Hello,

We build small trimming and pressing stations and sell them through dealers. We need a compact linear axis module, supplied without a motor: a closed body, a table that slides along it, and an input for a toothed belt from our own servo. We expect to take 300 a year.

The table has to travel 100 mm with a centred payload of 20 kg. It pushes with 1,000 N along the travel, taken at the table top, for about a quarter of each cycle. A press may also put 2,000 N straight down on its middle. We need 200 mm/s, repeatability within 0.05 mm, and 4,000 km before the drive or the guide wears out. It always lies flat.

The servo gives 400 W at 3,000 rpm, 1.27 N m continuous and 3.8 N m peak. It drives 1:1 through a 16 mm wide T5 belt from a flanged 26-tooth pulley. Its bracket needs a 47 mm pilot and four M5 on a 48 mm square about the input shaft. Our tooling plates use M5 in two rows 42 mm apart, at 20, 40 and 70 mm to each side of the middle, and two 4 mm dowels 98 mm apart. Frames grip the module by size 5 slot nuts, from the sides or from below.

It must fit within 480 mm length including the pulley, 95 mm width including anything on its sides, and 90 mm height, and weigh under 5 kg.

Dry aluminium chips and cardboard dust fall on it, at 5 to 45 °C. Dealers must be able to grease it from one side and change a limit sensor without opening it. The sensors are 24 V PNP, normally closed, with M8 plugs. If the control fails, running into the end must not damage the axis.

We can pay about €650 each, and no tooling that takes more than two years to pay back.

Regards

## Design

**What the push and the press add up to**

1. Load cases. The normal push is 1,000 N at the table top. At the servo's peak torque, a jammed table sees far more, so everything in the thrust path is sized on that. The press load and payload together are about 2,200 N down.

**Getting 1,000 N out of a 400 W servo**

2. A ball screw, not a belt, moves the table. A 26-tooth T5 pulley has a pitch radius of 20.7 mm, so a belt pulling the table would need 1,000 N × 0.0207 m = 20.7 N m, and so a gearbox of about 16:1. A plain trapezoidal screw of 5 mm lead, at 35% efficiency, needs 2.3 N m before idle friction, and it wears. A ball screw can run back under load, but this axis always lies flat, so it needs no brake.

3. The lead is 5 mm. The push takes 1,000 × 0.005 / (2π × 0.9) = 0.88 N m, plus an estimated 0.4 N m idle, so 1.28 N m. Over a cycle with a quarter pushing, the effective torque is √(0.25 × 1.28² + 0.75 × 0.4²) = 0.73 N m against 1.27. A 10 mm lead would take about 2.2 N m in the push, for speed nobody needs: 200 mm/s is only 2,400 rpm at 5 mm.

4. The screw is a bought 16 x 5, rated 12.3 kN dynamic. With a load factor of 1.2 its life is (12.3/1.2)³ × 5 km = 5,400 km. The price aim settles a rolled class 7 screw over a ground one. Peak thrust is 3.8 × 2π × 0.9 / 0.005 = 4.3 kN, against 16.1 kN static.

5. One end of the screw is fixed. Two 7201 angular contact bearings in O arrangement sit in the drive block, between a shoulder and an M36 x 1.5 ring. The far end floats in a 6800 bearing, because aluminium outgrows steel by 370 × 11.5·10⁻⁶ × 25 = 0.1 mm when 25 K warmer.

6. The drive block hangs on four M5. The shaft, at z = 49, lies above all of them, so a peak thrust towards the drive end tries to tip the block off. Taken about its bottom edge, each upper screw sees 2.7 kN, and about 6.6 kN when the table runs into the far buffer. At 5 N m it would hold only about 5 kN, and the joint could open. The screws of block and end plate are therefore of class 12.9 and tightened to 8 N m, which gives about 8 kN. Their 12 mm of thread in the body would strip at an estimated 20 kN.

7. The ball nut is a plain 28 mm cylinder, pressed on a shoulder in the carrier by a long aluminium sleeve, a plate and four M3. At 1 N m these give about 6.8 kN, above the 4.3 kN peak. A dog-point stud in the keyway stops the nut from turning.

**One rail, directly under the screw**

8. The guide is one size 15 rail with two low blocks. Two such rails with the nut between them need 34 + 34 + 28 = 96 mm, over the 95 limit before any wall. A rail beside the screw needs 34 + 28, two 10 mm walls and 16 mm of sensor: 98 mm. Stacked, the body is 60 mm wide and the table top lies at 80 mm.

9. The blocks stand 92 mm apart. The push acts 31 mm above the screw, which adds 1,000 × 31 / 92 = 337 N to one block. With its share of the press load the worst block carries about 1.5 kN, against a rating of 11.4 kN.

10. The carrier joins blocks, nut and table. Its 27 mm neck passes through the body's top opening and spreads into wings under the table. The wing roots take the press load in bending: 1,100 N × 7.5 mm on about 90 × 5.5 mm gives 18 MPa. The neck's walls beside the nut's bore are thinner, down to about 1.7 mm, and the wells of the runner screws cut through them.

11. The body is aluminium 6063, about 1.1 kg. The same section in steel would add some 2 kg and take the axis to about 6 kg.

**An open top under falling chips**

12. A 0.15 mm stainless spring strip covers the opening, held by two magnet strips in a rebate. Rollers lift it over the carrier and lay it down again under the table. Bellows would allow a shorter table, but sharp chips collect in their folds. At a 40 mm radius the strip bends at 190,000 × 0.15 / 80 = 356 MPa, below the yield of full-hard 301, about 965 MPa. Each pass bends it both ways, so its fatigue life is still to be worked out.

13. The strip sets the table length. Lifting rollers sit at ±67.5 mm and laying rollers at ±101 mm; with end caps and brushes the table is 230 mm long. The length is then 48 of end blocks + 230 + 111 of travel + 21 of end gaps = 410 mm, plus 29.5 for pulley and washer.

**The ends of travel**

14. Two magnetic sensors sit in the upper side slot. A bar on the table carries two magnets about 14.5 mm above them, which is beyond a small inductive switch; a vane hung low enough for one is easily bent. The sensors stay on the body, each with its own M8 plug, so no cable moves.

15. A polyurethane buffer straddles the screw at each end. At an estimated 2.2 kN/mm it absorbs an estimated 4.2 J and the rated thrust in about 2.5 mm. With peak thrust as well, ½ × 2.2 × s² = 4.2 + 4.3 × s gives a stroke s of 4.72 mm, and it presses with 2.2 × 4.72 = 10.4 kN. The carriage's metal ends cover only part of the block, so it may yield further: at half the stiffness it needs 8.7 mm. Between end cap and strip clamp there are 9.5 mm. With 5 mm less, and a buffer as much shorter, only about 0.3 mm would be left at peak thrust.

**Making 300 a year**

- Body, table and carrier: sawn from extrusions, then milled. The body alone uses 109 m a year; whether that carries a die depends on its price. Faces that guide or seat are milled, since an open extrusion strays.
- Drive block, end plate, nut plate, manifold, switch bar: aluminium 6061, milled from bar.
- End caps: milled ABS. At 600 a year we avoid a mould.
- Strip rollers: sawn and turned acetal.
- Sleeve, ring, spacer, pulley washer: turned. The spacer is ground, because a seal runs on it.
- Pulley: toothed bar, turned and broached.
- Cover strip and clamps: cut by laser.
- Buffers: polyurethane plate, sawn and milled.
- Bought: screw, guide, bearings, seal, sensors, magnets, brushes, nipples and fasteners.

**Assembly and service**

1. Press the rail against the back shoulder of its seat and screw it down. Fit magnet strips, slot nuts and dowels.
2. Build the carrier with manifold, runner blocks, nut and screw, and run it on to the rail.
3. Fit the drive block with its bearings, then spacer and lock nut. Its dowel holes have 0.2 mm of radial play: run the carriage up close so that the screw centres the block, then tighten.
4. Fit pulley and floating bearing, lay the strip, and fit the end plate with the carriage at the far end.
5. Bolt on the table, draw the strip taut and lock it from outside. Fit bar and sensors.

Both grease nipples face the front: one feeds the nut, the other both runner blocks. A sensor comes off with two screws. To change the strip, free its clamps and lift off the table.

**Check against the brief**

- Travel 100 mm: met between the buffers, with 5.5 mm of overrun at each end. The sensors trip an estimated 5.5 mm before the buffers, which leaves 100 mm and nothing to spare, so they must be set with care. If measured trip points leave less, the sensors must be moved outwards in their slot.
- Push 1,000 N: met by the structure: even at peak thrust the block's upper screws see 2.7 of 8 kN. The push itself takes all of the servo's continuous torque, so idle torque is to be tested.
- 20 kg and 2,000 N down, centred: guide and wings hold it by calculation; the neck's thin walls are to be tested. Over the strip's channel the table is only 3.5 mm thick; unless a tooling plate bridges it, that web must be worked out for the press's foot. One rail is weak in roll; we estimate 20 N m, to be tested.
- 200 mm/s: met at 2,400 of the servo's 3,000 rpm.
- Repeatability 0.05 mm: to be tested.
- 4,000 km: screw 5,400 km, guide (11.4 / (1.2 × 1.5))³ × 50 = 12,700 km by calculation. The fixed bearings also carry belt pull, so the whole is to be tested.
- Size: met, 439.5 × 84.8 × 80 mm over pulley washer and switch-bar screws, against 480 × 95 × 90.
- Mass under 5 kg: estimated 3.75 to 4.25 kg, to be weighed.
- Belt, bracket, tooling and slot interfaces: met, with 26 teeth 20 mm wide, a 47 mm pilot, four M5 on a 48 mm square, M5 rows 42 mm apart at 20, 40 and 70 mm, two 4 H7 holes 98 mm apart, and size 5 slots at the sides and below. The pulley has no flanges and relies on the motor's.
- Greasing and sensors: met; the sensors are 10-30 V PNP, normally closed. The grease gun needs a slim nozzle, since the switch bar passes 6 mm above the nipples' axis.
- Chips and dust: to be tested. Locking the strip is estimated to drop its pull from 15 to 11 N.
- 5 to 45 °C: the float has over 1 mm of room for its 0.1 mm, and the nut clamp keeps about 6 kN when 30 K warmer, against 4.3 kN; to be tested.
- Run into the end: not yet shown, and to be tested. At peak thrust the buffer takes about 4.7 of the 9.5 mm between end cap and strip clamp. At the far end, 10.4 kN also puts 10.4 × 48.5 × 36.5 / (2 × (36.5² + 8.5²)) = 6.6 kN on each upper screw of the drive block, against its 8 kN; with a buffer twice as stiff it would be 7.4 kN. Tightening by torque scatters by about a quarter, so a screw may hold only 6 kN and the joint may open: it needs larger screws or a closer control of preload. The end plate's screws see less, since the buffer presses below the shaft. The screw heads bear hard on the aluminium, so their preload is to be checked after the test. Sensors and the drive's torque limit remain the first protection.
- €650, and tooling paid back in two years: not costed; parts, assembly and dies must be priced before release. The rolled screw, milled caps and absence of moulds serve both; three extrusion dies remain.
- The gaps at the table's ends close to 10.5 mm at the buffers, so the station must guard them.

design.py (build123d, millimetres) builds the pieces and their assembly, and ends with product, the parts list, where each made piece names the folder of its shop programs. Its other words: bodies: what moves as one, the first standing still; joins: how the copies of a body hold; joints: a tree, each at 0 in the pose drawn; flexible: thin and springy; stops: copies that meet at the end of a range; couples: gears, screws, belts and cables; cables: drawn only; order: each copy with the way it comes from, and how far; show: about six seconds of the product at work; bends: pressed aside as the other moves; carries: the load of its use; yearly: how many are made in a year; spec: the ratings, loads, sizes and flows of such a product; tools: tool points with their payload; unit: two parts of one bought reducer or screw; tolerances: datums, sizes and fits that matter, by piece. Part 1 of 2:

FILE: design.py
"""Ball screw linear module, size 60: screw 16 x 5, rail 15, stroke 100, pulley input, two limit sensors."""

import math

from build123d import *


# Main sizes. x runs from the drive face, y from the centre plane, z from the underside.
LENGTH = 410
WIDTH = 60
AXIS_Z = 49
CARRIAGE_X = 244
LEAD_IN = 0.5  # chamfer of bores and shaft ends
EDGE_BREAK = 0.3
REAM_STOCK, REAM_RUN_OUT, DOWEL_ROOM = 0.2, 1, 0.5
PITCH = {3: 0.5, 4: 0.7, 5: 0.8, 6: 1}  # ISO 261 coarse threads
CLEARANCE = {3: 3.4, 4: 4.5, 5: 5.5}  # ISO 273 medium
COUNTERBORE = {4: 8, 5: 9}
COUNTERSINK = {3: 6.72, 4: 8.96}  # ISO 10642 heads
CAP_HEAD = {3: (5.5, 2.5), 4: (7, 3), 5: (8.5, 4)}  # ISO 4762 head and key
SMALL_KEY = {3: 2, 4: 2.5}  # keys of ISO 10642

# Drive block and end plate
BLOCK_L, BLOCK_TOP = 35, 79
PLATE_L, PLATE_TOP = 13, 72
END_BOTTOM, END_CORNER_R = 0.5, 1
PILOT_D, PILOT_H = 47, 2  # centres a motor bracket
MOTOR_SQUARE, MOTOR_THREAD_L = 48, 8  # four M5 for that bracket
POCKET_X, POCKET_L = 21, 22
SIDE_POCKETS = [(2.5, 21.5, 6, 2.5), (26, 46, 2, 1.75), (42, 46, 7, 1.75)]  # bottom, top, depth, corner radius
SIDE_HOLE_X, SIDE_HOLE_Z, SIDE_HOLE_L = 15.5, 69, 8  # M4 for a belt guard
FIELD_L, FIELD_W, FIELD_R, FIELD_DEPTH = 24, 44, 6, 0.5  # sunk field on top of the block
BLOCK_SCREW_L, BLOCK_SINK = 40, 7
PLATE_SCREW_L, PLATE_SINK = 20, 5.5
BLOCK_PASSAGE_D, BLOCK_RELIEF_D, BLOCK_RELIEF_L = 18, 26, 1
FLOAT_BORE_L, FLOAT_RELIEF_D, FLOAT_RELIEF_L = 10, 17, 11.5
END_DOWEL_D, END_DOWEL_L, END_DOWEL_Y, END_DOWEL_Z = 3, 12, 24, 30  # in H7 holes of the profile
END_DOWEL_HOLE_D = 3.4  # each end has play on its dowels, so that the ball screw centres it before it is tightened
GATE_W, GATE_TOP, GATE_R = 9, 6.8, 3.2  # notches under the end plate, through which the host's nuts slide into the under slots

# Body profile
BODY_L = LENGTH - BLOCK_L - PLATE_L
BODY_END = BLOCK_L + BODY_L
BODY_H, BODY_CHAMFER, BODY_EDGE_R = 60, 2, 0.6
LOWER_SLOT_Z, UPPER_SLOT_Z = 10, 50
UNDER_SLOT_Y = 14
SLOT_MOUTH, SLOT_LIP, SLOT_DEPTH, SLOT_ROOM, SLOT_BEVEL = 5.2, 1.8, 6.3, 11.5, 3  # T-slot size 5; round-backed nuts to M5 roll in from the front
LINE_Z, LINE_DEPTH = 18, 0.4  # fine vee along each side
CAVITY_W, FLOOR_Z, FLOOR_BEVEL, CAVITY_TOP, LIP_Z = 40, 11, 4, 56, 58
FLARE, FLARE_Z = 1.5, 41  # cavity and carrier widen beside the ball nut
OPENING_W, REBATE_W, OPENING_STOCK = 28, 32.4, 0.8  # milled with the rail's seat: an open extrusion strays by more than their play
CHAMBER_Y, CHAMBER_Z, CHAMBER_W, CHAMBER_H, CHAMBER_R = 25, 22, 6, 9, 1.5
PORTS = [(19.5, 9), (24, 37)]  # screw channels for M5 (y, z); the lower ones are closed, and tie the walls to the floor
PORT_SLIT, PORT_THREAD_L = 2.4, 15
SEAT_Z, SEAT_PLAY = 8, 0.1  # milled seat of the rail, which lies against its back shoulder

# Profile rail 15 with two low runner blocks (ISO 12090)
RAIL_L, RAIL_W, RAIL_H, RAIL_WAIST = 345, 15, 15, 11
RAIL_TRACK = (6.8, 8.7, 10.2, 12)  # heights at which the ball track's flanks begin and end
RAIL_PITCH, RAIL_HOLES, RAIL_HEAD_D, RAIL_SINK, RAIL_SCREW_L = 60, 6, 7.5, 5.3, 16
RUNNER_L, RUNNER_STEEL_L, RUNNER_W, RUNNER_H, RUNNER_GAP, RUNNER_PLAY = 58, 40, 34, 24, 4.5, 0.05
RUNNER_SQUARE, RUNNER_THREAD_L, RUNNER_SCREW_L = 26, 6, 8
RUNNER_XS, RUNNER_PORT_H = (-44, 48), 19.5  # from the middle of the carriage; height of the grease port in each block's end

# Ball screw 16 x 5 and its bearings
SCREW_D, LEAD, GROOVE_R, BALL_CIRCLE_D = 16, 5, 1.65, 16.6
JOURNAL_D, JOURNAL_PITCH, STUB_D, STUB_THREAD_L = 12, 1, 10, 10
NUT_D, NUT_L, NUT_BORE, NUT_WIPER_D = 28, 35, 16.4, 22
NUT_KEYWAY_L, NUT_KEYWAY_W, NUT_KEYWAY_DEPTH, NUT_GROOVE_W, NUT_GROOVE_DEPTH = 12, 4, 2.5, 3, 0.5
FIXED_D, FIXED_W = 32, 10  # angular contact bearings 7201, a matched pair in O arrangement
FLOAT_D, FLOAT_W = 19, 5  # deep groove bearing 6800, which stays below the strip's end
FIXED_X = 10
SHOULDER_X = FIXED_X + 2 * FIXED_W
FLOAT_X = BODY_END + 3
COLLAR_D, COLLAR_L = 12.5, 1.5  # shoulder of the floating bearing's inner ring
TAIL_D, TAIL_L, TAIL_KEY = 10, 7, 5  # a hexagon key in the tail holds the screw while the lock nut is tightened
CIRCLIP_D, CIRCLIP_T, CIRCLIP_GROOVE_W = 9.6, 1, 1.1  # DIN 471, shaft 10
SPACER_D, SPACER_L, SPACER_BORE = 19, 5, 12.05
LOCK_NUT_D, LOCK_NUT_L = 21, 7.6
LOCK_NUT_X = FIXED_X - SPACER_L - LOCK_NUT_L
STEP_X = -5.5  # the journal's end: over two full turns of its thread stand through the lock nut
RING_D, RING_PITCH, RING_THREAD_L, RING_NOSE_D, RING_BORE = 36, 1.5, 7, 31.5, 25  # the bore passes the lock nut's socket, 24.5 across
RING_L = FIXED_X + PILOT_H
RING_TAP_L, RING_CORE_L = 9, 11.5  # its thread in the block, from the pilot's face
RING_PIN_D, RING_PIN_L, RING_PIN_CIRCLE = 2.5, 4, 29.5  # for a face spanner
SEAL_D, SEAL_W, SEAL_SEAT_L = 27, 4, 4.5

PULLEY_X, PULLEY_TEETH, PULLEY_D, PULLEY_W = -3, 26, 40.5, 20
HUB_D, HUB_L = 34, 4.5
PULLEY_L = HUB_L + PULLEY_W
GAP_DEPTH, GAP_TOP, GAP_MIDDLE, GAP_BOTTOM = 1.9, 3.3, 2.4, 1.9
SHIM_D, SHIM_T = 16, 1  # DIN 988; the end screw clamps the pulley through it on to the journal's end
HUB_RECESS_D, HUB_RECESS_L = 23, PULLEY_X - STEP_X + SHIM_T  # keeps the hub clear of the lock nut
WASHER_D, WASHER_T = 28, 2
SPIGOT_D, SPIGOT_L, SPIGOT_PLAY, SPIGOT_SEAT_L = 14, 1, 0.1, 1.2
STUB_L = 20.3
KEY_W, KEY_L, KEY_SHAFT_DEPTH, KEY_HUB_DEPTH = 3, 18, 1.8, 1.4  # DIN 6885 A: 42 MPa on the hub at a peak of 3.8 N m
PULLEY_SCREW_L = 12

# Table; x from the middle of the carriage
TABLE_L, TABLE_BOTTOM, TABLE_TOP, TABLE_EDGE, TABLE_TOE = 230, 61, 80, 0.5, 1.5
JOINT_Z, CHANNEL_W, CHANNEL_TOP, CHANNEL_BEVEL, SKIRT_PLAY = 68, 33, 76.5, 4.5, 0.3
ROW_Y = 21
MOUNT_XS = (20, 40, 70)  # M5 for the load, to both sides of the middle
TABLE_SCREW_X, TABLE_SINK, TABLE_SCREW_L = 58, 6.5, 12
LOCATOR_X = 49  # holes 4 H7: the front two locate the load, the back two the table
TABLE_DOWEL_D, TABLE_DOWEL_L, TABLE_DOWEL_SEAT = 4, 10, 4
TABLE_DOWEL_ZONE = 0.02  # position tolerance of their holes, in table and carrier alike
NIPPLE_X, NIPPLE_Z, NOTCH_W = 15, 64.5, 9
NIPPLE_D, NIPPLE_H, NIPPLE_THREAD_L = 6, 3, 4  # funnel nipple D1, M4

# Carrier; x from the middle of the carriage
CARRIER_START, CARRIER_END = -72, 84
CARRIER_L = CARRIER_END - CARRIER_START
CARRIER_W, NECK_W, WING_W = 38, 27, 52
CARRIER_BOTTOM, CARRIER_SIDE = SEAT_Z + RUNNER_H, CARRIER_W / 2 + FLARE
CARRIER_FLARE_Z, CARRIER_SHOULDER_Z, NECK_Z, CHANNEL_FLOOR = 43.5, 55, 57.3, 66.5
DATUM_H = 3  # reference edge for both runner blocks, on the same side as the rail's
CARRIER_BORE, NUT_ENTRY_D, RUNNER_SCREW_Z = 18, 28.2, 34.5  # the ball nut passes over the heads of the runner screws
FAR_BORE_D, FAR_BORE_L = 22, 60  # so wide that the runner screws' counterbores open cleanly into it
ROLLER_BAY_X, ROLLER_BAY_R = 60, 3.2
NUT_X = -5.5
NUT_ENTRY_L = NUT_X - NUT_L / 2 - CARRIER_START
STUD_D, STUD_L, STUD_TIP_D, STUD_TIP_L = 6, 8, 3.9, 3  # ISO 4028; it clocks the nut by its keyway and carries no thrust

# Clamp of the ball nut. Four M3 at 1 N m press it on its shoulder with 6.8 kN; the long sleeve is springy, and keeps 6 kN when 30 K warmer
NUT_PLATE_GAP, NUT_PLATE_STEP, NUT_PLATE_LAND, NUT_PLATE_R = 0.7, 3.5, 27.6, 2
NUT_PLATE_T = CARRIER_START + CARRIER_END - NUT_PLATE_GAP  # its face mirrors the carrier's far end
NUT_PLATE_OUTLINE = [(13, -17), (20.5, -5.5), (20.5, 5.5), (0, 13)]  # one half, about the screw's axis
NUT_SCREW_Y, NUT_SCREW_PITCH, NUT_SCREW_L, NUT_SCREW_THREAD_L = 17, 7, 16, 8.5
SLEEVE_D, SLEEVE_HEAD_D, SLEEVE_HEAD_L, SLEEVE_SEAT_D, SLEEVE_SEAT_L = 21.9, 27.9, 6, 22, 2
SLEEVE_L = NUT_ENTRY_L + NUT_PLATE_GAP + SLEEVE_SEAT_L

# Grease ways: one nipple feeds the ball nut, the other a manifold between the runner blocks' end ports
GREASE_D, GREASE_RISER_D, GUIDE_RISER_Y, PLUG_L = 2, 2.5, -11.3, 2.5
MANIFOLD_START, MANIFOLD_END = RUNNER_XS[0] + RUNNER_L / 2, RUNNER_XS[1] - RUNNER_L / 2
MANIFOLD_L, MANIFOLD_W, MANIFOLD_H, MANIFOLD_FRONT = MANIFOLD_END - MANIFOLD_START, 25, 8, -17
MANIFOLD_SCREW_X, MANIFOLD_SCREW_Y, MANIFOLD_SCREW_L, MANIFOLD_THREAD_L = 8, -13.5, 12, 5
GALLERY_Z = SEAT_Z + RUNNER_PORT_H
O_RING_BORE, O_RING_CORD, O_RING_SEAT_D, O_RING_SEAT_L = 3, 1, 5, 0.8

# End caps, brushes and rollers
CAP_W, CAP_T, CAP_TOP, CAP_LIP_Z, CAP_PLAY = 55, 8, 78.5, 64.5, 0.1
CAP_FIELD_W, CAP_FIELD_H, CAP_FIELD_Z, CAP_FIELD_R = 25, 10, 72, 2
CAP_SCREW_Z, CAP_SCREW_L = 74.2, 16
CAP_BOTTOM, CAP_CORNER_R, CHEEK_L, CHEEK_W, CHEEK_TOP = 60.5, 3.5, 19, 6, 67.8
BRUSH_X, BRUSH_T, BRISTLE_T, BRUSH_TOP = 3, 3, 2.4, 67.5
BRUSH_GROOVE_W = 3.1  # with room for glue
ROLLER_D, ROLLER_L, ROLLER_BORE, PIN_D, PIN_L = 8, 32, 4.1, 4, 50
LIFT_X, LIFT_Z, PRESS_X = 67.5, 64.5, 101  # rollers that lift the strip and lay it down
PRESS_GAP = 0.25  # the outer rollers press on the strip's ramp, and cannot pinch it against the profile
PRESS_Z = BODY_H + PRESS_GAP + ROLLER_D / 2

# Cover strip of spring steel, which two magnet strips in the rebate hold down, and its clamps
STRIP_W, STRIP_T = 32, 0.15
HOLD_W, HOLD_T = 2, 1  # magnet strips
RAMP_R, RAMP_ANGLE, TAB_R = 40, 20, 0.7  # radii of the strip's middle line
STRIP_RISE = LIFT_Z + ROLLER_D / 2 + STRIP_T - BODY_H
CLAMP_W, CLAMP_H, CLAMP_T, CLAMP_PROUD, CLAMP_Z = 49, 10, 3, 1, 65.6
CLAMP_SCREW_Y, CLAMP_SCREW_L, CLAMP_THREAD_L = 19.5, 12, 10
CLAMP_SEAT_W, CLAMP_SEAT_H, CLAMP_SEAT_Z, CLAMP_SEAT_R = 49.6, 11.2, 65.2, 4  # pocket in each inner face
CLAMP_SEAT_L = CLAMP_T - CLAMP_PROUD + STRIP_T  # in the drive block the clamp squeezes the strip's tab on to this floor
TAKE_UP = 1.5  # the end plate's pocket is so much deeper: there the clamp's screws draw the strip to about 15 N
TAB_TOP, TAB_SCREW_Y, TAB_SCREW_L = 70, 15, 8  # two M3 set screws, close beside the clamp's screws, then pinch the tab on the clamp and lock it

END_GAP = 10.5  # from the table to either end, as the buffer touches; at peak thrust the buffer gives about 4.7
TRAVEL_MIN = BLOCK_L + END_GAP + TABLE_L / 2 - CARRIAGE_X
TRAVEL_MAX = BODY_END - END_GAP - TABLE_L / 2 - CARRIAGE_X
TURN_PER_MM = 360 / LEAD  # degrees of the input shaft

BUFFER_L = TABLE_L / 2 + END_GAP - CARRIER_END
BUFFER_W, BUFFER_H, BUFFER_Z, BUFFER_SLOT_W = 36, 30, 40, 20
BUFFER_SCREW_Y, BUFFER_SCREW_Z, BUFFER_FOOT, BUFFER_SCREW_L, BUFFER_THREAD_L = 11, 31, 9, 16, 8.5

# Switch bar, sensors and slot nuts
BAR_L, BAR_W, BAR_H, BAR_Z = 90, 20, 8, 74.5
BAR_PITCH, BAR_SCREW_L, BAR_THREAD_L = 57, 30, 10.5
BAR_WASHER_D, BAR_WASHER_BORE, BAR_WASHER_T = 9, 4.3, 0.8  # ISO 7089 M4
BAR_PIN_X, BAR_PIN_D, BAR_PIN_L, BAR_PIN_SEAT, BAR_PIN_HOLE_D = 12, 3, 10, 6, 3.2  # with this pin the bar fits one way only
SENSOR_XS = (130, 258)  # set in the slot; magnetic, since the bar passes 14.5 above them
SENSOR_L, SENSOR_H, SENSOR_W, SENSOR_PITCH, SENSOR_FACE_D = 28, 12, 16, 17, 8
SENSOR_FIELD_L, SENSOR_FIELD_H, SENSOR_FIELD_DEPTH = 7, 8, 1  # sunk between the screws
SENSOR_HEAD_D, SENSOR_SINK, SENSOR_SCREW_L = 7.5, 4.4, 16
PIN_SHELL_D, PIN_SHELL_BORE, PIN_SHELL_L, PIN_SHELL_Z = 8, 5.6, 6.5, 5.5  # each sensor's own M8 plug, IEC 61076-2-104
CONTACT_D, CONTACT_L, CONTACT_CIRCLE = 1, 5, 3.4  # its three pins, whose pattern keys it
MAGNET_D, MAGNET_T, MAGNET_SEAT_D, MAGNET_SEAT_L = 6, 6, 6.2, 6.1
MAGNET_X, MAGNET_PITCH = -22, 7.5  # a pair, like poles down: 9 mT beneath, 2.4 mT at 14 where a sensor trips, 5 mT at the buffer
SLOT_NUT_L, SLOT_NUT_END, SLOT_NUT_W, SLOT_NUT_T, SLOT_NUT_BEVEL = 11.5, 4, 8, 3.7, 1.3
SLOT_NUT_NECK, SLOT_NUT_RIB, SLOT_NUT_BALL = 4.8, 0.8, 2
SPARE_X, SPARE_PITCH, SPARE_SCREW_L = 198, 16, 6  # two nuts parked for a third sensor

# Hole patterns
SIDES = (-1, 1)
PORT_SPOTS = [(s * y, z) for y, z in PORTS for s in SIDES]
END_DOWEL_SPOTS = [(s * END_DOWEL_Y, END_DOWEL_Z) for s in SIDES]
MOTOR_SPOTS = [(s * MOTOR_SQUARE / 2, AXIS_Z + t * MOTOR_SQUARE / 2) for t in SIDES for s in SIDES]
CLAMP_SPOTS = [(s * CLAMP_SCREW_Y, CLAMP_Z) for s in SIDES]
TAB_SPOTS = [(s * TAB_SCREW_Y, CLAMP_Z) for s in SIDES]
CAP_SPOTS = [(s * ROW_Y, CAP_SCREW_Z) for s in SIDES]
RAIL_XS = [(k - (RAIL_HOLES - 1) / 2) * RAIL_PITCH for k in range(RAIL_HOLES)]
RUNNER_SPOTS = [(x + t * RUNNER_SQUARE / 2, s * RUNNER_SQUARE / 2) for s in SIDES for x in RUNNER_XS for t in SIDES]
BUFFER_SPOTS = [(s * BUFFER_SCREW_Y, BUFFER_SCREW_Z) for s in SIDES]
NUT_SCREW_SPOTS = [(s * NUT_SCREW_Y, AXIS_Z + t * NUT_SCREW_PITCH / 2) for s in SIDES for t in SIDES]
NUT_PLATE_CORNERS = NUT_PLATE_OUTLINE + [(-y, z) for y, z in NUT_PLATE_OUTLINE[-2::-1]]
RISER_SPOTS = [(-NIPPLE_X, 0), (NIPPLE_X, GUIDE_RISER_Y)]
MANIFOLD_SPOTS = [(e * MANIFOLD_SCREW_X, MANIFOLD_SCREW_Y) for e in SIDES]
MOUNT_SPOTS = [(x, s * ROW_Y) for s in SIDES for x in sorted(e * x for x in MOUNT_XS for e in SIDES)]
TABLE_SPOTS = [(e * TABLE_SCREW_X, s * ROW_Y) for s in SIDES for e in (-1, 0, 1)]
LOCATOR_SPOTS = [(e * LOCATOR_X, -ROW_Y) for e in SIDES]
TABLE_DOWEL_SPOTS = [(e * LOCATOR_X, ROW_Y) for e in SIDES]
ROLLER_SPOTS = [(CARRIAGE_X + e * x, z) for x, z in ((LIFT_X, LIFT_Z), (PRESS_X, PRESS_Z)) for e in SIDES]
BAR_XS = [e * BAR_PITCH / 2 for e in SIDES]
MAGNET_SPOTS = [(MAGNET_X, (s * MAGNET_PITCH - SENSOR_W) / 2) for s in SIDES]
BAR_HOLE_XS = [BAR_XS[0] - BAR_PITCH, *BAR_XS]

UP, DOWN, FRONT, BACK, DRIVE, FAR = (0, 0, 1), (0, 0, -1), (0, -1, 0), (0, 1, 0), (-1, 0, 0), (1, 0, 0)
MANIFOLD_PORTS = [((NIPPLE_X, GUIDE_RISER_Y, CARRIER_BOTTOM), UP), ((MANIFOLD_START, 0, GALLERY_Z), DRIVE), ((MANIFOLD_END, 0, GALLERY_Z), FAR)]
ABOVE = (Align.CENTER, Align.CENTER, Align.MIN)
BELOW = (Align.CENTER, Align.CENTER, Align.MAX)


# Features that several pieces share


def at(point, facing):
    """A place whose z axis points along facing."""
    return Plane(point, z_dir=facing).location


def on_end(x, facing, spots):
    """Places (y, z) on the cross face at x."""
    return [at((x, y, z), facing) for y, z in spots]


def bore(d, depth, lead_in=0):
    """A flat-bottomed hole down from each current location."""
    Cylinder(d / 2, depth, align=BELOW, mode=Mode.SUBTRACT)
    if lead_in:
        Cone(d / 2, d / 2 + lead_in, lead_in, align=BELOW, mode=Mode.SUBTRACT)


def core_depth(d, thread_l):
    """How deep a blind tapped hole is drilled."""
    return thread_l + 3 * PITCH[d]


def tapped_hole(d, thread_l):
    bore(d, thread_l)
    bore(d - PITCH[d], core_depth(d, thread_l))


def dowel_hole(d, depth):
    """Reamed H7, and drilled a little deeper."""
    bore(d, depth, EDGE_BREAK)
    bore(d - REAM_STOCK, depth + REAM_RUN_OUT)


def key_socket(z, across_flats, depth):
    with BuildSketch(Plane.XY.offset(z)) as hexagon:
        RegularPolygon(across_flats / 2, 6, major_radius=False)
    extrude(hexagon.sketch, amount=-depth, mode=Mode.SUBTRACT)


def rims(builder, d, z=None):
    """The round edges of diameter d: all, or those at height z."""
    circles = builder.edges().filter_by(GeomType.CIRCLE)
    return [e for e in circles if abs(2 * e.radius - d) < 1e-4 and (z is None or abs(e.arc_center.Z - z) < 1e-4)]


def end_outline(top):
    with BuildSketch(Plane.YZ) as outline:
        with Locations((0, (END_BOTTOM + top) / 2)):
            RectangleRounded(WIDTH, top - END_BOTTOM, END_CORNER_R)
    return outline.sketch


def inner_face(x, facing, pocket_l):
    """Dowel holes, threads for the buffer, and the pocket of the strip's clamp, in the face that meets the profile."""
    with Locations(*on_end(x, facing, END_DOWEL_SPOTS)):
        bore(END_DOWEL_HOLE_D, END_DOWEL_L / 2 + DOWEL_ROOM, EDGE_BREAK)
    with Locations(*on_end(x, facing, BUFFER_SPOTS)):
        tapped_hole(4, BUFFER_THREAD_L)
    with BuildSketch(Plane.YZ.offset(x)) as pocket:
        with Locations((0, CLAMP_SEAT_Z)):
            RectangleRounded(CLAMP_SEAT_W, CLAMP_SEAT_H, CLAMP_SEAT_R)
    extrude(pocket.sketch, amount=pocket_l, both=True, mode=Mode.SUBTRACT)


# Made pieces


def body_section():
    """The extruded section of the body, across y and z."""
    with BuildSketch() as slot:  # mouth on the origin, depth along -x
        with Locations((-SLOT_LIP, 0)):
            Rectangle(SLOT_DEPTH - SLOT_LIP, SLOT_ROOM, align=(Align.MAX, Align.CENTER))
        chamfer(slot.vertices().group_by(Axis.X)[0], SLOT_BEVEL)
        Rectangle(SLOT_LIP, SLOT_MOUTH, align=(Align.MAX, Align.CENTER))
    with BuildSketch() as section:
        Rectangle(WIDTH / 2, BODY_H, align=Align.MIN)
        with Locations((WIDTH / 2, LOWER_SLOT_Z), (WIDTH / 2, UPPER_SLOT_Z), Location((UNDER_SLOT_Y, 0), -90)):
            add(slot.sketch, mode=Mode.SUBTRACT)
        fillet([v for v in section.vertices() if v.X > 1 and v.Y < BODY_H - 1 and (v.X > WIDTH / 2 - 0.1 or v.Y < 0.1)], BODY_EDGE_R)
        chamfer(section.vertices().group_by(Axis.Y)[-1].sort_by(Axis.X)[-1], BODY_CHAMFER)
        with Locations((WIDTH / 2, LINE_Z)):
            RegularPolygon(LINE_DEPTH, 4, mode=Mode.SUBTRACT)
        Polygon(  # cavity and top opening
            (0, FLOOR_Z), (CAVITY_W / 2 - FLOOR_BEVEL, FLOOR_Z), (CAVITY_W / 2, FLOOR_Z + FLOOR_BEVEL), (CAVITY_W / 2, FLARE_Z),
            (CAVITY_W / 2 + FLARE, FLARE_Z + FLARE), (CAVITY_W / 2 + FLARE, CAVITY_TOP),
            (OPENING_W / 2, LIP_Z), (OPENING_W / 2 - OPENING_STOCK, LIP_Z), (OPENING_W / 2 - OPENING_STOCK, BODY_H), (0, BODY_H),
            align=None, mode=Mode.SUBTRACT)
        with Locations((CHAMBER_Y, CHAMBER_Z)):
            RectangleRounded(CHAMBER_W, CHAMBER_H, CHAMBER_R, mode=Mode.SUBTRACT)
        with Locations(*PORTS):
            Circle((5 - PITCH[5]) / 2, mode=Mode.SUBTRACT)
        with Locations(PORTS[1]):
            Rectangle(5, PORT_SLIT, align=(Align.MAX, Align.CENTER), mode=Mode.SUBTRACT)
        mirror(about=Plane.YZ)
    return section.sketch


def make_body_profile():
    with BuildPart() as body:
        with BuildSketch(Plane.YZ):
            add(body_section())
        extrude(amount=BODY_L / 2, both=True)
        with Locations((0, -SEAT_PLAY / 2, SEAT_Z)):
            Box(BODY_L, RAIL_W + SEAT_PLAY, FLOOR_Z - SEAT_Z, align=ABOVE, mode=Mode.SUBTRACT)
        with Locations((0, 0, BODY_H)):  # opening for the carrier's neck, and the rebate of the strip and its magnets
            Box(BODY_L, OPENING_W, BODY_H - LIP_Z, align=BELOW, mode=Mode.SUBTRACT)
            Box(BODY_L, REBATE_W, STRIP_T + HOLD_T, align=BELOW, mode=Mode.SUBTRACT)
        with Locations(*[(x, 0, SEAT_Z) for x in RAIL_XS]):
            bore(4, SEAT_Z)  # M4 through
        with Locations(*on_end(-BODY_L / 2, DRIVE, PORT_SPOTS), *on_end(BODY_L / 2, FAR, PORT_SPOTS)):
            bore(5, PORT_THREAD_L)  # M5 in the screw channels
        with Locations(*on_end(-BODY_L / 2, DRIVE, END_DOWEL_SPOTS), *on_end(BODY_L / 2, FAR, END_DOWEL_SPOTS)):
            bore(END_DOWEL_D, END_DOWEL_L / 2 + DOWEL_ROOM, EDGE_BREAK)
    return body.part


def make_drive_block():
    with BuildPart() as block:
        extrude(end_outline(BLOCK_TOP), amount=BLOCK_L)
        with BuildSketch(Plane.YZ):
            with Locations((0, AXIS_Z)):
                Circle(PILOT_D / 2)
        extrude(amount=-PILOT_H)
        chamfer(block.faces().sort_by(Axis.X)[0].edges(), EDGE_BREAK)
        with Locations(at((-PILOT_H, 0, AXIS_Z), DRIVE)):  # ring thread, bearing seat and passage for the screw
            bore(RING_D, RING_TAP_L)
            bore(RING_D - RING_PITCH, RING_CORE_L)
            bore(BLOCK_RELIEF_D, PILOT_H + SHOULDER_X + BLOCK_RELIEF_L)
            bore(BLOCK_PASSAGE_D, PILOT_H + BLOCK_L)
        with Locations(at((RING_CORE_L - PILOT_H, 0, AXIS_Z), DRIVE)):
            bore(FIXED_D, SHOULDER_X + PILOT_H - RING_CORE_L, LEAD_IN)  # H7
        with Locations(*on_end(0, DRIVE, PORT_SPOTS)):
            CounterBoreHole(CLEARANCE[5] / 2, COUNTERBORE[5] / 2, BLOCK_SINK)
        with Locations(*on_end(0, DRIVE, MOTOR_SPOTS)):
            tapped_hole(5, MOTOR_THREAD_L)
        inner_face(BLOCK_L, FAR, CLAMP_SEAT_L)
        with Locations(*on_end(BLOCK_L - CLAMP_SEAT_L, FAR, CLAMP_SPOTS)):
            tapped_hole(3, CLAMP_THREAD_L)
        for side in SIDES:  # the back mirrors the front
            for bottom, top, depth, radius in SIDE_POCKETS:
                with BuildSketch(Plane.XZ.offset(side * WIDTH / 2)):
                    with Locations((POCKET_X, (bottom + top) / 2)):
                        RectangleRounded(POCKET_L, top - bottom, radius)
                extrude(amount=-side * depth, mode=Mode.SUBTRACT)
            with Locations(at((SIDE_HOLE_X, side * WIDTH / 2, SIDE_HOLE_Z), (0, side, 0))):
                tapped_hole(4, SIDE_HOLE_L)
        with BuildSketch(Plane.XY.offset(BLOCK_TOP)):
            with Locations((BLOCK_L / 2, 0)):
                RectangleRounded(FIELD_L, FIELD_W, FIELD_R)
        extrude(amount=-FIELD_DEPTH, mode=Mode.SUBTRACT)
    return block.part


def make_end_plate():
    with BuildPart() as plate:
        extrude(end_outline(PLATE_TOP), amount=PLATE_L)
        with Locations(at((0, 0, AXIS_Z), DRIVE)):
            bore(FLOAT_D, FLOAT_BORE_L, EDGE_BREAK)  # H7: the outer ring slides
            bore(FLOAT_RELIEF_D, FLOAT_RELIEF_L)
        with Locations(*on_end(PLATE_L, FAR, PORT_SPOTS)):
            CounterBoreHole(CLEARANCE[5] / 2, COUNTERBORE[5] / 2, PLATE_SINK)
        inner_face(0, DRIVE, CLAMP_SEAT_L + TAKE_UP)
        with Locations(*on_end(PLATE_L, FAR, CLAMP_SPOTS + TAB_SPOTS)):
            bore(3, PLATE_L)  # M3 through
        with BuildSketch(Plane.YZ):
            with GridLocations(2 * UNDER_SLOT_Y, 0, 2, 1):
                RectangleRounded(GATE_W, 2 * GATE_TOP, GATE_R)
        extrude(amount=PLATE_L, mode=Mode.SUBTRACT)
    return plate.part


def carrier_section(stock=0):
    """The extruded section of the carrier, with stock on the faces that seat."""
    with BuildSketch() as section:
        Polygon(
            (0, CARRIER_BOTTOM - stock), (CARRIER_W / 2, CARRIER_BOTTOM - stock), (CARRIER_W / 2, CARRIER_FLARE_Z - FLARE),
            (CARRIER_SIDE, CARRIER_FLARE_Z), (CARRIER_SIDE, CARRIER_SHOULDER_Z), (NECK_W / 2, NECK_Z),
            (NECK_W / 2, TABLE_BOTTOM), (WING_W / 2, TABLE_BOTTOM), (WING_W / 2, JOINT_Z + stock), (CHANNEL_W / 2, JOINT_Z + stock),
            (CHANNEL_W / 2, CHANNEL_FLOOR), (0, CHANNEL_FLOOR), align=None)
        mirror(about=Plane.YZ)
        with Locations((CARRIER_W / 2, CARRIER_BOTTOM)):  # reference edge
            Rectangle((CARRIER_W - RUNNER_W) / 2 + stock, DATUM_H, align=Align.MAX)
        with Locations((0, AXIS_Z)):
            Circle(CARRIER_BORE / 2, mode=Mode.SUBTRACT)
    return section.sketch


def make_carrier():
    with BuildPart() as carrier:
        with BuildSketch(Plane.YZ.offset(CARRIER_START)):
            add(carrier_section())
        extrude(amount=CARRIER_L)
        with Locations(at((CARRIER_START, 0, AXIS_Z), DRIVE)):  # the nut's seat, H7, ends at a shoulder
            bore(NUT_ENTRY_D, NUT_ENTRY_L, LEAD_IN)
            bore(NUT_D, NUT_ENTRY_L + NUT_L)
        with Locations(at((CARRIER_END, 0, AXIS_Z), FAR)):
            bore(FAR_BORE_D, FAR_BORE_L)
        with Locations(*on_end(CARRIER_START, DRIVE, NUT_SCREW_SPOTS)):
            tapped_hole(3, NUT_SCREW_THREAD_L)
        with BuildSketch(Plane.XY.offset(NECK_Z)):  # bays of the lifting rollers, open to the ends
            with GridLocations(2 * ROLLER_BAY_X + CHANNEL_W, 0, 2, 1):
                RectangleRounded(CHANNEL_W, CHANNEL_W, ROLLER_BAY_R)
        extrude(amount=JOINT_Z - NECK_Z, mode=Mode.SUBTRACT)
        with Locations(*[at((e * LIFT_X, -WING_W / 2, LIFT_Z), FRONT) for e in SIDES]):
            bore(PIN_D, WING_W, EDGE_BREAK)
        with Locations(*[(x, y, JOINT_Z) for x, y in RUNNER_SPOTS]):
            CounterBoreHole(CLEARANCE[4] / 2, COUNTERBORE[4] / 2, JOINT_Z - RUNNER_SCREW_Z)
        with Locations(*[(x, y, JOINT_Z) for x, y in TABLE_SPOTS]):
            bore(4, JOINT_Z - TABLE_BOTTOM)  # M4 through the wings
        with Locations(*[(x, y, JOINT_Z) for x, y in TABLE_DOWEL_SPOTS]):
            dowel_hole(TABLE_DOWEL_D, TABLE_DOWEL_SEAT)
        with Locations(at((NUT_X, -CARRIER_SIDE, AXIS_Z), FRONT)):
            bore(STUD_D, CARRIER_SIDE)
        with Locations(*[at((e * NIPPLE_X, -WING_W / 2, NIPPLE_Z), FRONT) for e in SIDES]):
            tapped_hole(4, NIPPLE_THREAD_L + 1.5)
        for x, y in RISER_SPOTS:  # grease ways: in from each nipple, and down
            with Locations(at((x, -WING_W / 2, NIPPLE_Z), FRONT)):
                bore(GREASE_D, WING_W / 2 + y + GREASE_D)
            with Locations(at((x, y, CARRIER_BOTTOM), DOWN)):
                bore(GREASE_RISER_D, NIPPLE_Z - CARRIER_BOTTOM)
        with Locations(at((*RISER_SPOTS[0], CARRIER_BOTTOM), DOWN)):  # the nut's way is plugged below
            bore(3, AXIS_Z - CARRIER_BOTTOM)
        with Locations(*[at((x, y, CARRIER_BOTTOM), DOWN) for x, y in MANIFOLD_SPOTS]):
            tapped_hole(3, MANIFOLD_THREAD_L)
    return carrier.part


def make_nut_sleeve():
    with BuildPart() as sleeve:
        Cylinder(SLEEVE_HEAD_D / 2, SLEEVE_HEAD_L, align=ABOVE)
        Cylinder(SLEEVE_D / 2, SLEEVE_L, align=ABOVE)
        chamfer(rims(sleeve, SLEEVE_HEAD_D) + rims(sleeve, SLEEVE_D, SLEEVE_L), EDGE_BREAK)
        Hole(CARRIER_BORE / 2)
    return sleeve.part


def make_nut_plate():
    """The face that meets the buffer lies on x = 0."""
    with BuildPart() as plate:
        with BuildSketch(Plane.YZ) as outline:
            with Locations((0, AXIS_Z)):
                Polygon(*NUT_PLATE_CORNERS, align=None)
            fillet(outline.vertices(), NUT_PLATE_R)
        extrude(amount=NUT_PLATE_T)
        with BuildSketch(Plane.YZ):  # steps that keep the screw heads behind that face
            with Locations(*[(s * (NUT_PLATE_LAND + WIDTH) / 2, AXIS_Z) for s in SIDES]):
                Rectangle(WIDTH, WIDTH)
        extrude(amount=NUT_PLATE_STEP, mode=Mode.SUBTRACT)
        with Locations(at((NUT_PLATE_T, 0, AXIS_Z), FAR)):
            bore(SLEEVE_SEAT_D, SLEEVE_SEAT_L, EDGE_BREAK)
            bore(CARRIER_BORE, NUT_PLATE_T)
        with Locations(*on_end(NUT_PLATE_T, FAR, NUT_SCREW_SPOTS)):
            bore(CLEARANCE[3], NUT_PLATE_T)
    return plate.part


def make_grease_manifold():
    """Its origin is the carrier's."""
    with BuildPart() as manifold:
        with Locations((MANIFOLD_START, MANIFOLD_FRONT, CARRIER_BOTTOM)):
            Box(MANIFOLD_L, MANIFOLD_W, MANIFOLD_H, align=(Align.MIN, Align.MIN, Align.MAX))
        with Locations(*[at(*port) for port in MANIFOLD_PORTS]):
            bore(O_RING_SEAT_D, O_RING_SEAT_L)
        with Locations(at(*MANIFOLD_PORTS[0])):  # inlet
            bore(GREASE_RISER_D, CARRIER_BOTTOM - GALLERY_Z)
        with Locations(at(*MANIFOLD_PORTS[1])):  # gallery from block to block
            bore(GREASE_RISER_D, MANIFOLD_L)
        with Locations(at((NIPPLE_X, MANIFOLD_FRONT, GALLERY_Z), FRONT)):  # plugged way between them
            tapped_hole(3, PLUG_L + 1)
            bore(GREASE_D, GREASE_D - MANIFOLD_FRONT)
        with Locations(*[(x, y, CARRIER_BOTTOM) for x, y in MANIFOLD_SPOTS]):
            bore(CLEARANCE[3], MANIFOLD_H)
    return manifold.part


def table_section(stock=0):
    """The extruded section of the table, with stock on the faces that seat."""
    skirt = WING_W / 2 + SKIRT_PLAY
    with BuildSketch() as section:
        Polygon(
            (0, CHANNEL_TOP), (CHANNEL_W / 2 - CHANNEL_BEVEL, CHANNEL_TOP), (CHANNEL_W / 2, CHANNEL_TOP - CHANNEL_BEVEL),
            (CHANNEL_W / 2, JOINT_Z - stock), (skirt, JOINT_Z - stock), (skirt, TABLE_BOTTOM),
            (WIDTH / 2, TABLE_BOTTOM), (WIDTH / 2, TABLE_TOP + stock), (0, TABLE_TOP + stock), align=None)
        chamfer(section.vertices().group_by(Axis.Y)[0], TABLE_EDGE)
        mirror(about=Plane.YZ)
    return section.sketch


def make_table():
    with BuildPart() as table:
        with BuildSketch(Plane.YZ):
            add(table_section())
        extrude(amount=TABLE_L / 2, both=True)
        chamfer(table.faces().sort_by(Axis.Z)[-1].edges(), TABLE_EDGE)
        with BuildSketch(Plane.XY.offset(TABLE_BOTTOM)):  # pockets of the end caps
            with GridLocations(TABLE_L, 0, 2, 1):
                RectangleRounded(2 * CAP_T, CAP_W + 2 * CAP_PLAY, CAP_CORNER_R)
        extrude(amount=CAP_TOP + CAP_PLAY - TABLE_BOTTOM, mode=Mode.SUBTRACT)
        with BuildSketch(Plane.XZ):  # bevelled toes of the skirts
            with Locations(*[(e * TABLE_L / 2, TABLE_BOTTOM) for e in SIDES]):
                RegularPolygon(TABLE_TOE, 4)
        extrude(amount=WIDTH / 2, both=True, mode=Mode.SUBTRACT)
        with Locations(*[(e * NIPPLE_X, -WING_W / 2, JOINT_Z) for e in SIDES]):  # notches for the nipples
            Box(NOTCH_W, WIDTH - WING_W, JOINT_Z - TABLE_BOTTOM, align=BELOW, mode=Mode.SUBTRACT)
        with Locations(*[(x, y, TABLE_TOP) for x, y in MOUNT_SPOTS]):
            bore(5, TABLE_TOP - JOINT_Z)  # M5 through
        with Locations(*[(x, y, TABLE_TOP) for x, y in TABLE_SPOTS]):
            CounterBoreHole(CLEARANCE[4] / 2, COUNTERBORE[4] / 2, TABLE_SINK)
        with Locations(*[(x, y, TABLE_TOP) for x, y in LOCATOR_SPOTS]):
            bore(TABLE_DOWEL_D, TABLE_TOP - JOINT_Z, EDGE_BREAK)
        with Locations(*[at((x, y, JOINT_Z), DOWN) for x, y in TABLE_DOWEL_SPOTS]):
            dowel_hole(TABLE_DOWEL_D, TABLE_DOWEL_L - TABLE_DOWEL_SEAT + DOWEL_ROOM)
        with Locations(*[at((x, -WIDTH / 2, BAR_Z), FRONT) for x in BAR_HOLE_XS]):
            tapped_hole(4, BAR_THREAD_L)
        with Locations(at((BAR_PIN_X, -WIDTH / 2, BAR_Z), FRONT)):
            bore(BAR_PIN_D, BAR_PIN_SEAT, EDGE_BREAK)  # H7
        with Locations(*on_end(CAP_T - TABLE_L / 2, DRIVE, CAP_SPOTS), *on_end(TABLE_L / 2 - CAP_T, FAR, CAP_SPOTS)):
            tapped_hole(3, CAP_SCREW_L - CAP_T + 1)
    return table.part


def make_end_cap():
    with BuildPart() as cap:
        with BuildSketch(Plane.XY.offset(CAP_BOTTOM)) as plan:
            Rectangle(CAP_T, CAP_W, align=(Align.MIN, Align.CENTER))
            fillet(plan.vertices().group_by(Axis.X)[-1], CAP_CORNER_R)
        extrude(amount=CAP_TOP - CAP_BOTTOM)
        with BuildSketch(Plane.XY.offset(CAP_BOTTOM)):  # fork of the roller
            Rectangle(CHEEK_L, CHANNEL_W + 2 * CHEEK_W, align=(Align.MIN, Align.CENTER))
            with Locations((CHEEK_L, 0)):
                RectangleRounded(2 * (CHEEK_L - CAP_T), CHANNEL_W, CAP_CORNER_R, mode=Mode.SUBTRACT)
        extrude(amount=CHEEK_TOP - CAP_BOTTOM)
        with Locations((BRUSH_X, 0, CAP_BOTTOM)):  # groove of the brush, behind a shorter lip
            Box(BRUSH_GROOVE_W, CAP_W, BRUSH_TOP - CAP_BOTTOM, align=ABOVE, mode=Mode.SUBTRACT)
            Box(BRUSH_X, CAP_W, CAP_LIP_Z - CAP_BOTTOM, align=(Align.MAX, Align.CENTER, Align.MIN), mode=Mode.SUBTRACT)
        with BuildSketch(Plane.YZ):
            with Locations((0, CAP_FIELD_Z)):
                RectangleRounded(CAP_FIELD_W, CAP_FIELD_H, CAP_FIELD_R)
        extrude(amount=FIELD_DEPTH, mode=Mode.SUBTRACT)
        with Locations(*on_end(0, DRIVE, CAP_SPOTS)):
            CounterSinkHole(CLEARANCE[3] / 2, COUNTERSINK[3] / 2, counter_sink_angle=90)
        with Locations(at((TABLE_L / 2 - PRESS_X, -CHANNEL_W / 2 - CHEEK_W, PRESS_Z), FRONT)):
            bore(PIN_D, CHANNEL_W + 2 * CHEEK_W, EDGE_BREAK)
    return cap.part


def make_strip_roller():
    with BuildPart() as roller:
        Cylinder(ROLLER_D / 2, ROLLER_L, align=ABOVE)
        Hole(ROLLER_BORE / 2)
        chamfer(roller.edges().filter_by(GeomType.CIRCLE), EDGE_BREAK)
    return roller.part


def strip_corners():
    """The bends (x, z, radius) of the strip's middle line, with x from the middle of the carriage."""
    low = BODY_H - STRIP_T / 2
    crest = LIFT_X + RAMP_R * math.tan(math.radians(RAMP_ANGLE / 2))
    foot = crest + STRIP_RISE / math.tan(math.radians(RAMP_ANGLE))
    wave = [(-foot, low), (-crest, low + STRIP_RISE), (crest, low + STRIP_RISE), (foot, low)]
    sunk = CLAMP_SEAT_L - STRIP_T / 2
    return [(BLOCK_L - sunk - CARRIAGE_X, low, TAB_R), *[(x, z, RAMP_R) for x, z in wave], (BODY_END + sunk - CARRIAGE_X, low, TAB_R)]


def make_cover_strip():
    """The strip as it runs over the rollers, with an upturned tab at each end. The wave travels with the carriage."""
    corners = strip_corners()
    start, end = corners[0][0], corners[-1][0]
    with BuildPart() as strip:
        with BuildLine(Plane.XZ) as path:
            FilletPolyline((start, TAB_TOP), *[(x, z) for x, z, _ in corners], (end, TAB_TOP), radius=[r for _, _, r in corners])
        with BuildSketch(Plane.XY.offset(TAB_TOP)):
            with Locations((start, 0)):
                Rectangle(STRIP_T, STRIP_W)
        sweep(path=path.wire())
    return strip.part


def make_strip_clamp():
    with BuildPart() as clamp:
        with BuildSketch():
            SlotOverall(CLAMP_W, CLAMP_H, rotation=90)
        extrude(amount=CLAMP_T)
        with Locations(*[(0, y, CLAMP_T) for y, _ in CLAMP_SPOTS]):
            CounterSinkHole(CLEARANCE[3] / 2, COUNTERSINK[3] / 2, counter_sink_angle=90)
    return clamp.part


def make_buffer():
    """A block that straddles the ball screw, with its foot on x = 0."""
    with BuildPart() as buffer:
        with BuildSketch(Plane.YZ):
            with Locations((0, BUFFER_Z)):
                Rectangle(BUFFER_W, BUFFER_H)
            with Locations((0, AXIS_Z + BUFFER_H / 2)):
                SlotCenterToCenter(BUFFER_H, BUFFER_SLOT_W, rotation=90, mode=Mode.SUBTRACT)
        extrude(amount=BUFFER_L)
        with Locations(*on_end(BUFFER_L, FAR, BUFFER_SPOTS)):
            CounterBoreHole(CLEARANCE[4] / 2, COUNTERBORE[4] / 2, BUFFER_L - BUFFER_FOOT)
    return buffer.part


def make_switch_bar():
    """Its origin is the middle of the face that lies on the table."""
    with BuildPart() as bar:
        Box(BAR_L, BAR_W, BAR_H, align=(Align.CENTER, Align.MAX, Align.CENTER))
        with Locations(*[at((x, -BAR_W, 0), FRONT) for x in BAR_XS]):
            bore(CLEARANCE[4], BAR_W, EDGE_BREAK)
        with Locations(*[at((x, y, -BAR_H / 2), DOWN) for x, y in MAGNET_SPOTS]):
            bore(MAGNET_SEAT_D, MAGNET_SEAT_L)
        with Locations(at((BAR_PIN_X, 0, 0), BACK)):
            bore(BAR_PIN_HOLE_D, BAR_PIN_L - BAR_PIN_SEAT + DOWEL_ROOM, EDGE_BREAK)
    return bar.part


def pulley_section():
    """The section of the toothed bar."""
    tip = math.sqrt(PULLEY_D**2 - GAP_TOP**2) / 2
    root = PULLEY_D / 2 - GAP_DEPTH
    with BuildSketch() as gap:
        with BuildLine():
            ThreePointArc((root, GAP_BOTTOM / 2), ((root + tip) / 2, GAP_MIDDLE / 2), (tip, GAP_TOP / 2))
            Polyline((tip, GAP_TOP / 2), (tip + 1, GAP_TOP / 2), (tip + 1, 0))
            Line((root, 0), (root, GAP_BOTTOM / 2))
            mirror(about=Plane.XZ)
        make_face()
    with BuildSketch() as section:
        Circle(PULLEY_D / 2)
        with PolarLocations(0, PULLEY_TEETH, start_angle=180 / PULLEY_TEETH):
            add(gap.sketch, mode=Mode.SUBTRACT)
    return section.sketch


def make_pulley():
    with BuildPart() as pulley:
        Cylinder(HUB_D / 2, HUB_L, align=ABOVE)
        chamfer(rims(pulley, HUB_D, 0), EDGE_BREAK)
        with BuildSketch(Plane.XY.offset(HUB_L)):
            add(pulley_section())
        extrude(amount=PULLEY_W)
        with Locations(at((0, 0, 0), DOWN)):
            bore(HUB_RECESS_D, HUB_RECESS_L, EDGE_BREAK)
        with Locations(at((0, 0, HUB_RECESS_L), DOWN)):
            bore(STUB_D, PULLEY_L, EDGE_BREAK)  # H7
        with Locations((0, 0, PULLEY_L)):
            bore(SPIGOT_D, SPIGOT_SEAT_L, EDGE_BREAK)
        Box(STUB_D / 2 + KEY_HUB_DEPTH, KEY_W, PULLEY_L, align=(Align.MIN, Align.CENTER, Align.MIN), mode=Mode.SUBTRACT)
    return pulley.part


def make_pulley_washer():
    with BuildPart() as washer:
        Cylinder(WASHER_D / 2, WASHER_T, align=ABOVE)
        Cylinder((SPIGOT_D - SPIGOT_PLAY) / 2, SPIGOT_L, align=BELOW)
        chamfer(rims(washer, WASHER_D, WASHER_T) + rims(washer, SPIGOT_D - SPIGOT_PLAY, -SPIGOT_L), EDGE_BREAK)
        with Locations((0, 0, WASHER_T)):
            CounterSinkHole(CLEARANCE[4] / 2, COUNTERSINK[4] / 2, counter_sink_angle=90)
    return washer.part


def make_bearing_ring():
    with BuildPart() as ring:
        Cylinder(RING_D / 2, RING_THREAD_L, align=ABOVE)  # M36 x 1.5
        chamfer(rims(ring, RING_D), 2 * LEAD_IN)
        Cylinder(RING_NOSE_D / 2, RING_L, align=ABOVE)
        chamfer(rims(ring, RING_NOSE_D, RING_L), EDGE_BREAK)
        Hole(RING_BORE / 2)
        with BuildSketch():
            with PolarLocations(RING_PIN_CIRCLE / 2, 4):
                Circle(RING_PIN_D / 2)
        extrude(amount=RING_PIN_L, mode=Mode.SUBTRACT)
        with Locations((0, 0, RING_L)):
            bore(SEAL_D, SEAL_SEAT_L, EDGE_BREAK)  # H8
    return ring.part


def make_spacer():
    with BuildPart() as spacer:
        Cylinder(SPACER_D / 2, SPACER_L, align=ABOVE)
        Hole(SPACER_BORE / 2)
        chamfer(rims(spacer, SPACER_D), LEAD_IN)
        chamfer(rims(spacer, SPACER_BORE), EDGE_BREAK)
    return spacer.part


# Bought pieces


def make_ball_screw():
    """Along z, with the fixed bearing's shoulder on z = 0. The rolled track runs out through both ends."""
    span, journal_l = FLOAT_X - SHOULDER_X, SHOULDER_X - STEP_X
    thread_l = span - COLLAR_L
    with BuildPart() as groove:  # one turn of the ball track
        with BuildLine():
            Helix(LEAD, LEAD, BALL_CIRCLE_D / 2)
        with BuildSketch(Plane.XZ):
            with Locations((BALL_CIRCLE_D / 2, 0)):
                Circle(GROOVE_R)
        sweep(is_frenet=True)
    with BuildPart() as screw:
        Cylinder(SCREW_D / 2, thread_l, align=ABOVE)
        with Locations(*[Location((0, 0, (k - 0.5) * LEAD), 90) for k in range(math.ceil(thread_l / LEAD) + 1)]):
            add(groove.part, mode=Mode.SUBTRACT)
        Cylinder(COLLAR_D / 2, span, align=ABOVE)
        Cylinder(TAIL_D / 2, span + TAIL_L, align=ABOVE)
        Cylinder(JOURNAL_D / 2, journal_l, align=BELOW)
        Cylinder(STUB_D / 2, journal_l + STUB_L, align=BELOW)
        chamfer(rims(screw, JOURNAL_D, -journal_l) + rims(screw, STUB_D, -journal_l - STUB_L), LEAD_IN)
        chamfer(rims(screw, TAIL_D, span + TAIL_L), EDGE_BREAK)
        with BuildSketch(Plane.XY.offset(span + FLOAT_W)):
            Circle(TAIL_D)
            Circle(CIRCLIP_D / 2, mode=Mode.SUBTRACT)
        extrude(amount=CIRCLIP_GROOVE_W, mode=Mode.SUBTRACT)
        with BuildSketch(Plane.YZ.offset(STUB_D / 2 - KEY_SHAFT_DEPTH)):
            with Locations((0, -journal_l - STUB_L / 2)):
                SlotOverall(KEY_L, KEY_W, rotation=90)
        extrude(amount=KEY_W, mode=Mode.SUBTRACT)
        with Locations(at((0, 0, -journal_l - STUB_L), DOWN)):
            bore(4, STUB_THREAD_L)
        key_socket(span + TAIL_L, TAIL_KEY, TAIL_KEY)
    return screw.part

def make_ball_nut():
    """Along x, about its middle."""
    with BuildPart() as nut:
        with BuildSketch(Plane.YZ):
            Circle(NUT_D / 2 - 0.01)  # g6
        extrude(amount=NUT_L / 2, both=True)
        chamfer(nut.edges().filter_by(GeomType.CIRCLE), LEAD_IN)
        with Locations(at((-NUT_L / 2, 0, 0), DRIVE), at((NUT_L / 2, 0, 0), FAR)):
            bore(NUT_BORE, NUT_L / 2)
            bore(NUT_WIPER_D, 1)
        with BuildSketch(Plane.XZ.offset(NUT_D / 2)):
            SlotOverall(NUT_KEYWAY_L, NUT_KEYWAY_W)
        extrude(amount=-NUT_KEYWAY_DEPTH, mode=Mode.SUBTRACT)
        with Locations((-NIPPLE_X - NUT_X, 0, NUT_D / 2)):  # grease hole
            bore(GREASE_D, NUT_D / 2)
        with BuildSketch(Plane.YZ.offset(-NIPPLE_X - NUT_X)):  # ring groove that feeds it
            Circle(NUT_D)
            Circle(NUT_D / 2 - NUT_GROOVE_DEPTH, mode=Mode.SUBTRACT)
        extrude(amount=NUT_GROOVE_W / 2, both=True, mode=Mode.SUBTRACT)
    return nut.part


def rail_section(play=0):
    side, waist = RAIL_W / 2 + play, RAIL_WAIST / 2 + play
    with BuildSketch(Plane.YZ) as section:
        Polygon((0, 0), (side, 0), *zip((side, waist, waist, side), RAIL_TRACK), (side, RAIL_H + play), (0, RAIL_H + play), align=None)
        chamfer(section.vertices().group_by(Axis.Y)[-1].sort_by(Axis.X)[-1], 0.75)
        mirror(about=Plane.YZ)
    return section.sketch


def make_rail():
    with BuildPart() as rail:
        extrude(rail_section(), amount=RAIL_L / 2, both=True)
        with Locations(*[(x, 0, RAIL_H) for x in RAIL_XS]):
            CounterBoreHole(CLEARANCE[4] / 2, RAIL_HEAD_D / 2, RAIL_SINK)
    return rail.part


def make_runner_block():
    height = RUNNER_H - RUNNER_GAP
    with BuildPart() as runner:
        with Locations((0, 0, RUNNER_GAP)):
            Box(RUNNER_STEEL_L, RUNNER_W, height, align=ABOVE)
            chamfer(runner.edges().filter_by(Axis.X), LEAD_IN)
            Box(RUNNER_L - 3, RUNNER_W - 1, height, align=ABOVE)  # head pieces with the ball returns
            Box(RUNNER_L, RUNNER_W - 3, height - 1, align=ABOVE)  # wipers
        extrude(rail_section(RUNNER_PLAY), amount=RUNNER_L / 2, both=True, mode=Mode.SUBTRACT)
        with Locations((0, 0, RUNNER_H)):
            with GridLocations(RUNNER_SQUARE, RUNNER_SQUARE, 2, 2):
                bore(4, RUNNER_THREAD_L)
        with Locations(at((RUNNER_L / 2, 0, RUNNER_PORT_H), FAR)):  # grease port; the other end's comes plugged
            bore(GREASE_RISER_D, (RUNNER_L - RUNNER_STEEL_L) / 2)
    return runner.part


def make_bearing_race(inside, outside, width, outer):
    """The inner ring of a sealed ball bearing, or its outer ring with balls and seals."""
    land = 0.32 * (outside - inside)
    with BuildPart() as race:
        if outer:
            Cylinder(outside / 2, width, align=ABOVE)
            chamfer(rims(race, outside), EDGE_BREAK)
            Hole((inside + land) / 2 + 0.05)
            with Locations((0, 0, width), at((0, 0, 0), DOWN)):
                bore(outside - land, LEAD_IN)
        else:
            Cylinder((inside + land) / 2, width, align=ABOVE)
            Hole(inside / 2)
            chamfer(rims(race, inside), EDGE_BREAK)
    return race.part


def make_lock_nut():
    with BuildPart() as nut:
        Cylinder(LOCK_NUT_D / 2, LOCK_NUT_L, align=ABOVE)
        chamfer(rims(nut, LOCK_NUT_D), LEAD_IN)
        Hole(JOURNAL_D / 2)
        with PolarLocations(LOCK_NUT_D / 2, 4):
            Box(4, 3, LOCK_NUT_L, align=ABOVE, mode=Mode.SUBTRACT)
    return nut.part


def make_shaft_seal():
    lip, rim = SPACER_D / 2, SEAL_D / 2
    with BuildPart() as seal:
        with BuildSketch(Plane.XZ):
            Polygon((lip + 1, 0), (rim, 0), (rim, SEAL_W), (rim - 1, SEAL_W), (rim - 1, 1), (lip + 1.6, 1), (lip + 0.8, SEAL_W), (lip, SEAL_W), (lip, SEAL_W - 1), align=None)
        revolve(axis=Axis.Z)
    return seal.part


def make_circlip():
    with BuildPart() as clip:
        with BuildSketch():
            with Locations((-0.3, 0)):
                Circle(CIRCLIP_D / 2 + 1.5)
            with Locations(*[(CIRCLIP_D / 2 + 1.4, s * 2.2) for s in SIDES]):  # lugs for the pliers
                Circle(1.6)
                Circle(0.75, mode=Mode.SUBTRACT)
            Circle(CIRCLIP_D / 2, mode=Mode.SUBTRACT)
            Rectangle(CIRCLIP_D, 1.4, align=(Align.MIN, Align.CENTER), mode=Mode.SUBTRACT)
        extrude(amount=CIRCLIP_T)
    return clip.part


def make_key():
    with BuildPart() as key:
        with BuildSketch():
            SlotOverall(KEY_L, KEY_W)
        extrude(amount=KEY_W)
    return key.part


def make_brush():
    with BuildPart() as brush:
        Box(BRUSH_T, CAP_W, BRUSH_TOP - CAP_LIP_Z, align=BELOW)
        Box(BRISTLE_T, CAP_W, BRUSH_TOP - BODY_H, align=BELOW)
    return brush.part


def make_grease_nipple():
    with BuildPart() as nipple:
        with BuildSketch():
            RegularPolygon(NIPPLE_D / 2, 6, major_radius=False)
            Circle(NIPPLE_D / 2 + EDGE_BREAK, mode=Mode.INTERSECT)
        extrude(amount=NIPPLE_H)
        Cylinder(2, NIPPLE_THREAD_L, align=BELOW)
        with Locations((0, 0, NIPPLE_H)):
            CounterSinkHole(0.75, NIPPLE_D / 2 - LEAD_IN, counter_sink_angle=120)
    return nipple.part


def make_sensor():
    """Its back lies on z = 0, and its sensing face looks along +y."""
    with BuildPart() as sensor:
        with BuildSketch():
            SlotOverall(SENSOR_L, SENSOR_H)
        extrude(amount=SENSOR_W)
        fillet(sensor.faces().sort_by(Axis.Z)[-1].edges(), LEAD_IN)
        with Locations(*[(e * SENSOR_PITCH / 2, 0, SENSOR_W) for e in SIDES]):
            CounterBoreHole(CLEARANCE[4] / 2, SENSOR_HEAD_D / 2, SENSOR_SINK)
        with BuildSketch(Plane.XY.offset(SENSOR_W)):
            RectangleRounded(SENSOR_FIELD_L, SENSOR_FIELD_H, LEAD_IN)
        extrude(amount=-SENSOR_FIELD_DEPTH, mode=Mode.SUBTRACT)
        with Locations(at((0, SENSOR_H / 2, SENSOR_W / 2), BACK)):
            bore(SENSOR_FACE_D, 1)
        root = Plane((SENSOR_L / 2, 0, PIN_SHELL_Z), x_dir=BACK, z_dir=FAR)  # the plug points to the far end
        with BuildSketch(root):
            Circle(PIN_SHELL_D / 2)
        extrude(amount=-2)
        with BuildSketch(root):
            Circle(PIN_SHELL_D / 2)
            Circle(PIN_SHELL_BORE / 2, mode=Mode.SUBTRACT)
        extrude(amount=PIN_SHELL_L)
        with BuildSketch(root):
            with PolarLocations(CONTACT_CIRCLE / 2, 3, angular_range=270):
                Circle(CONTACT_D / 2)
        extrude(amount=CONTACT_L)
    return sensor.part


def make_slot_nut():
    with BuildPart() as nut:
        with BuildSketch(Plane.YZ.offset(-SLOT_NUT_END)) as section:
            Rectangle(SLOT_NUT_W, SLOT_NUT_T, align=(Align.CENTER, Align.MAX))
            chamfer(section.vertices().group_by(Axis.Y)[0], SLOT_NUT_BEVEL)
            Rectangle(SLOT_NUT_NECK, SLOT_NUT_RIB, align=(Align.CENTER, Align.MIN))
        extrude(amount=SLOT_NUT_L)
        with Locations((SLOT_NUT_L - SLOT_NUT_END - SLOT_NUT_BALL, 0, SLOT_LIP - SLOT_DEPTH + SLOT_NUT_BALL / 2)):
            Sphere(SLOT_NUT_BALL / 2)  # sprung ball on the slot's floor
        Hole(2)  # M4
    return nut.part
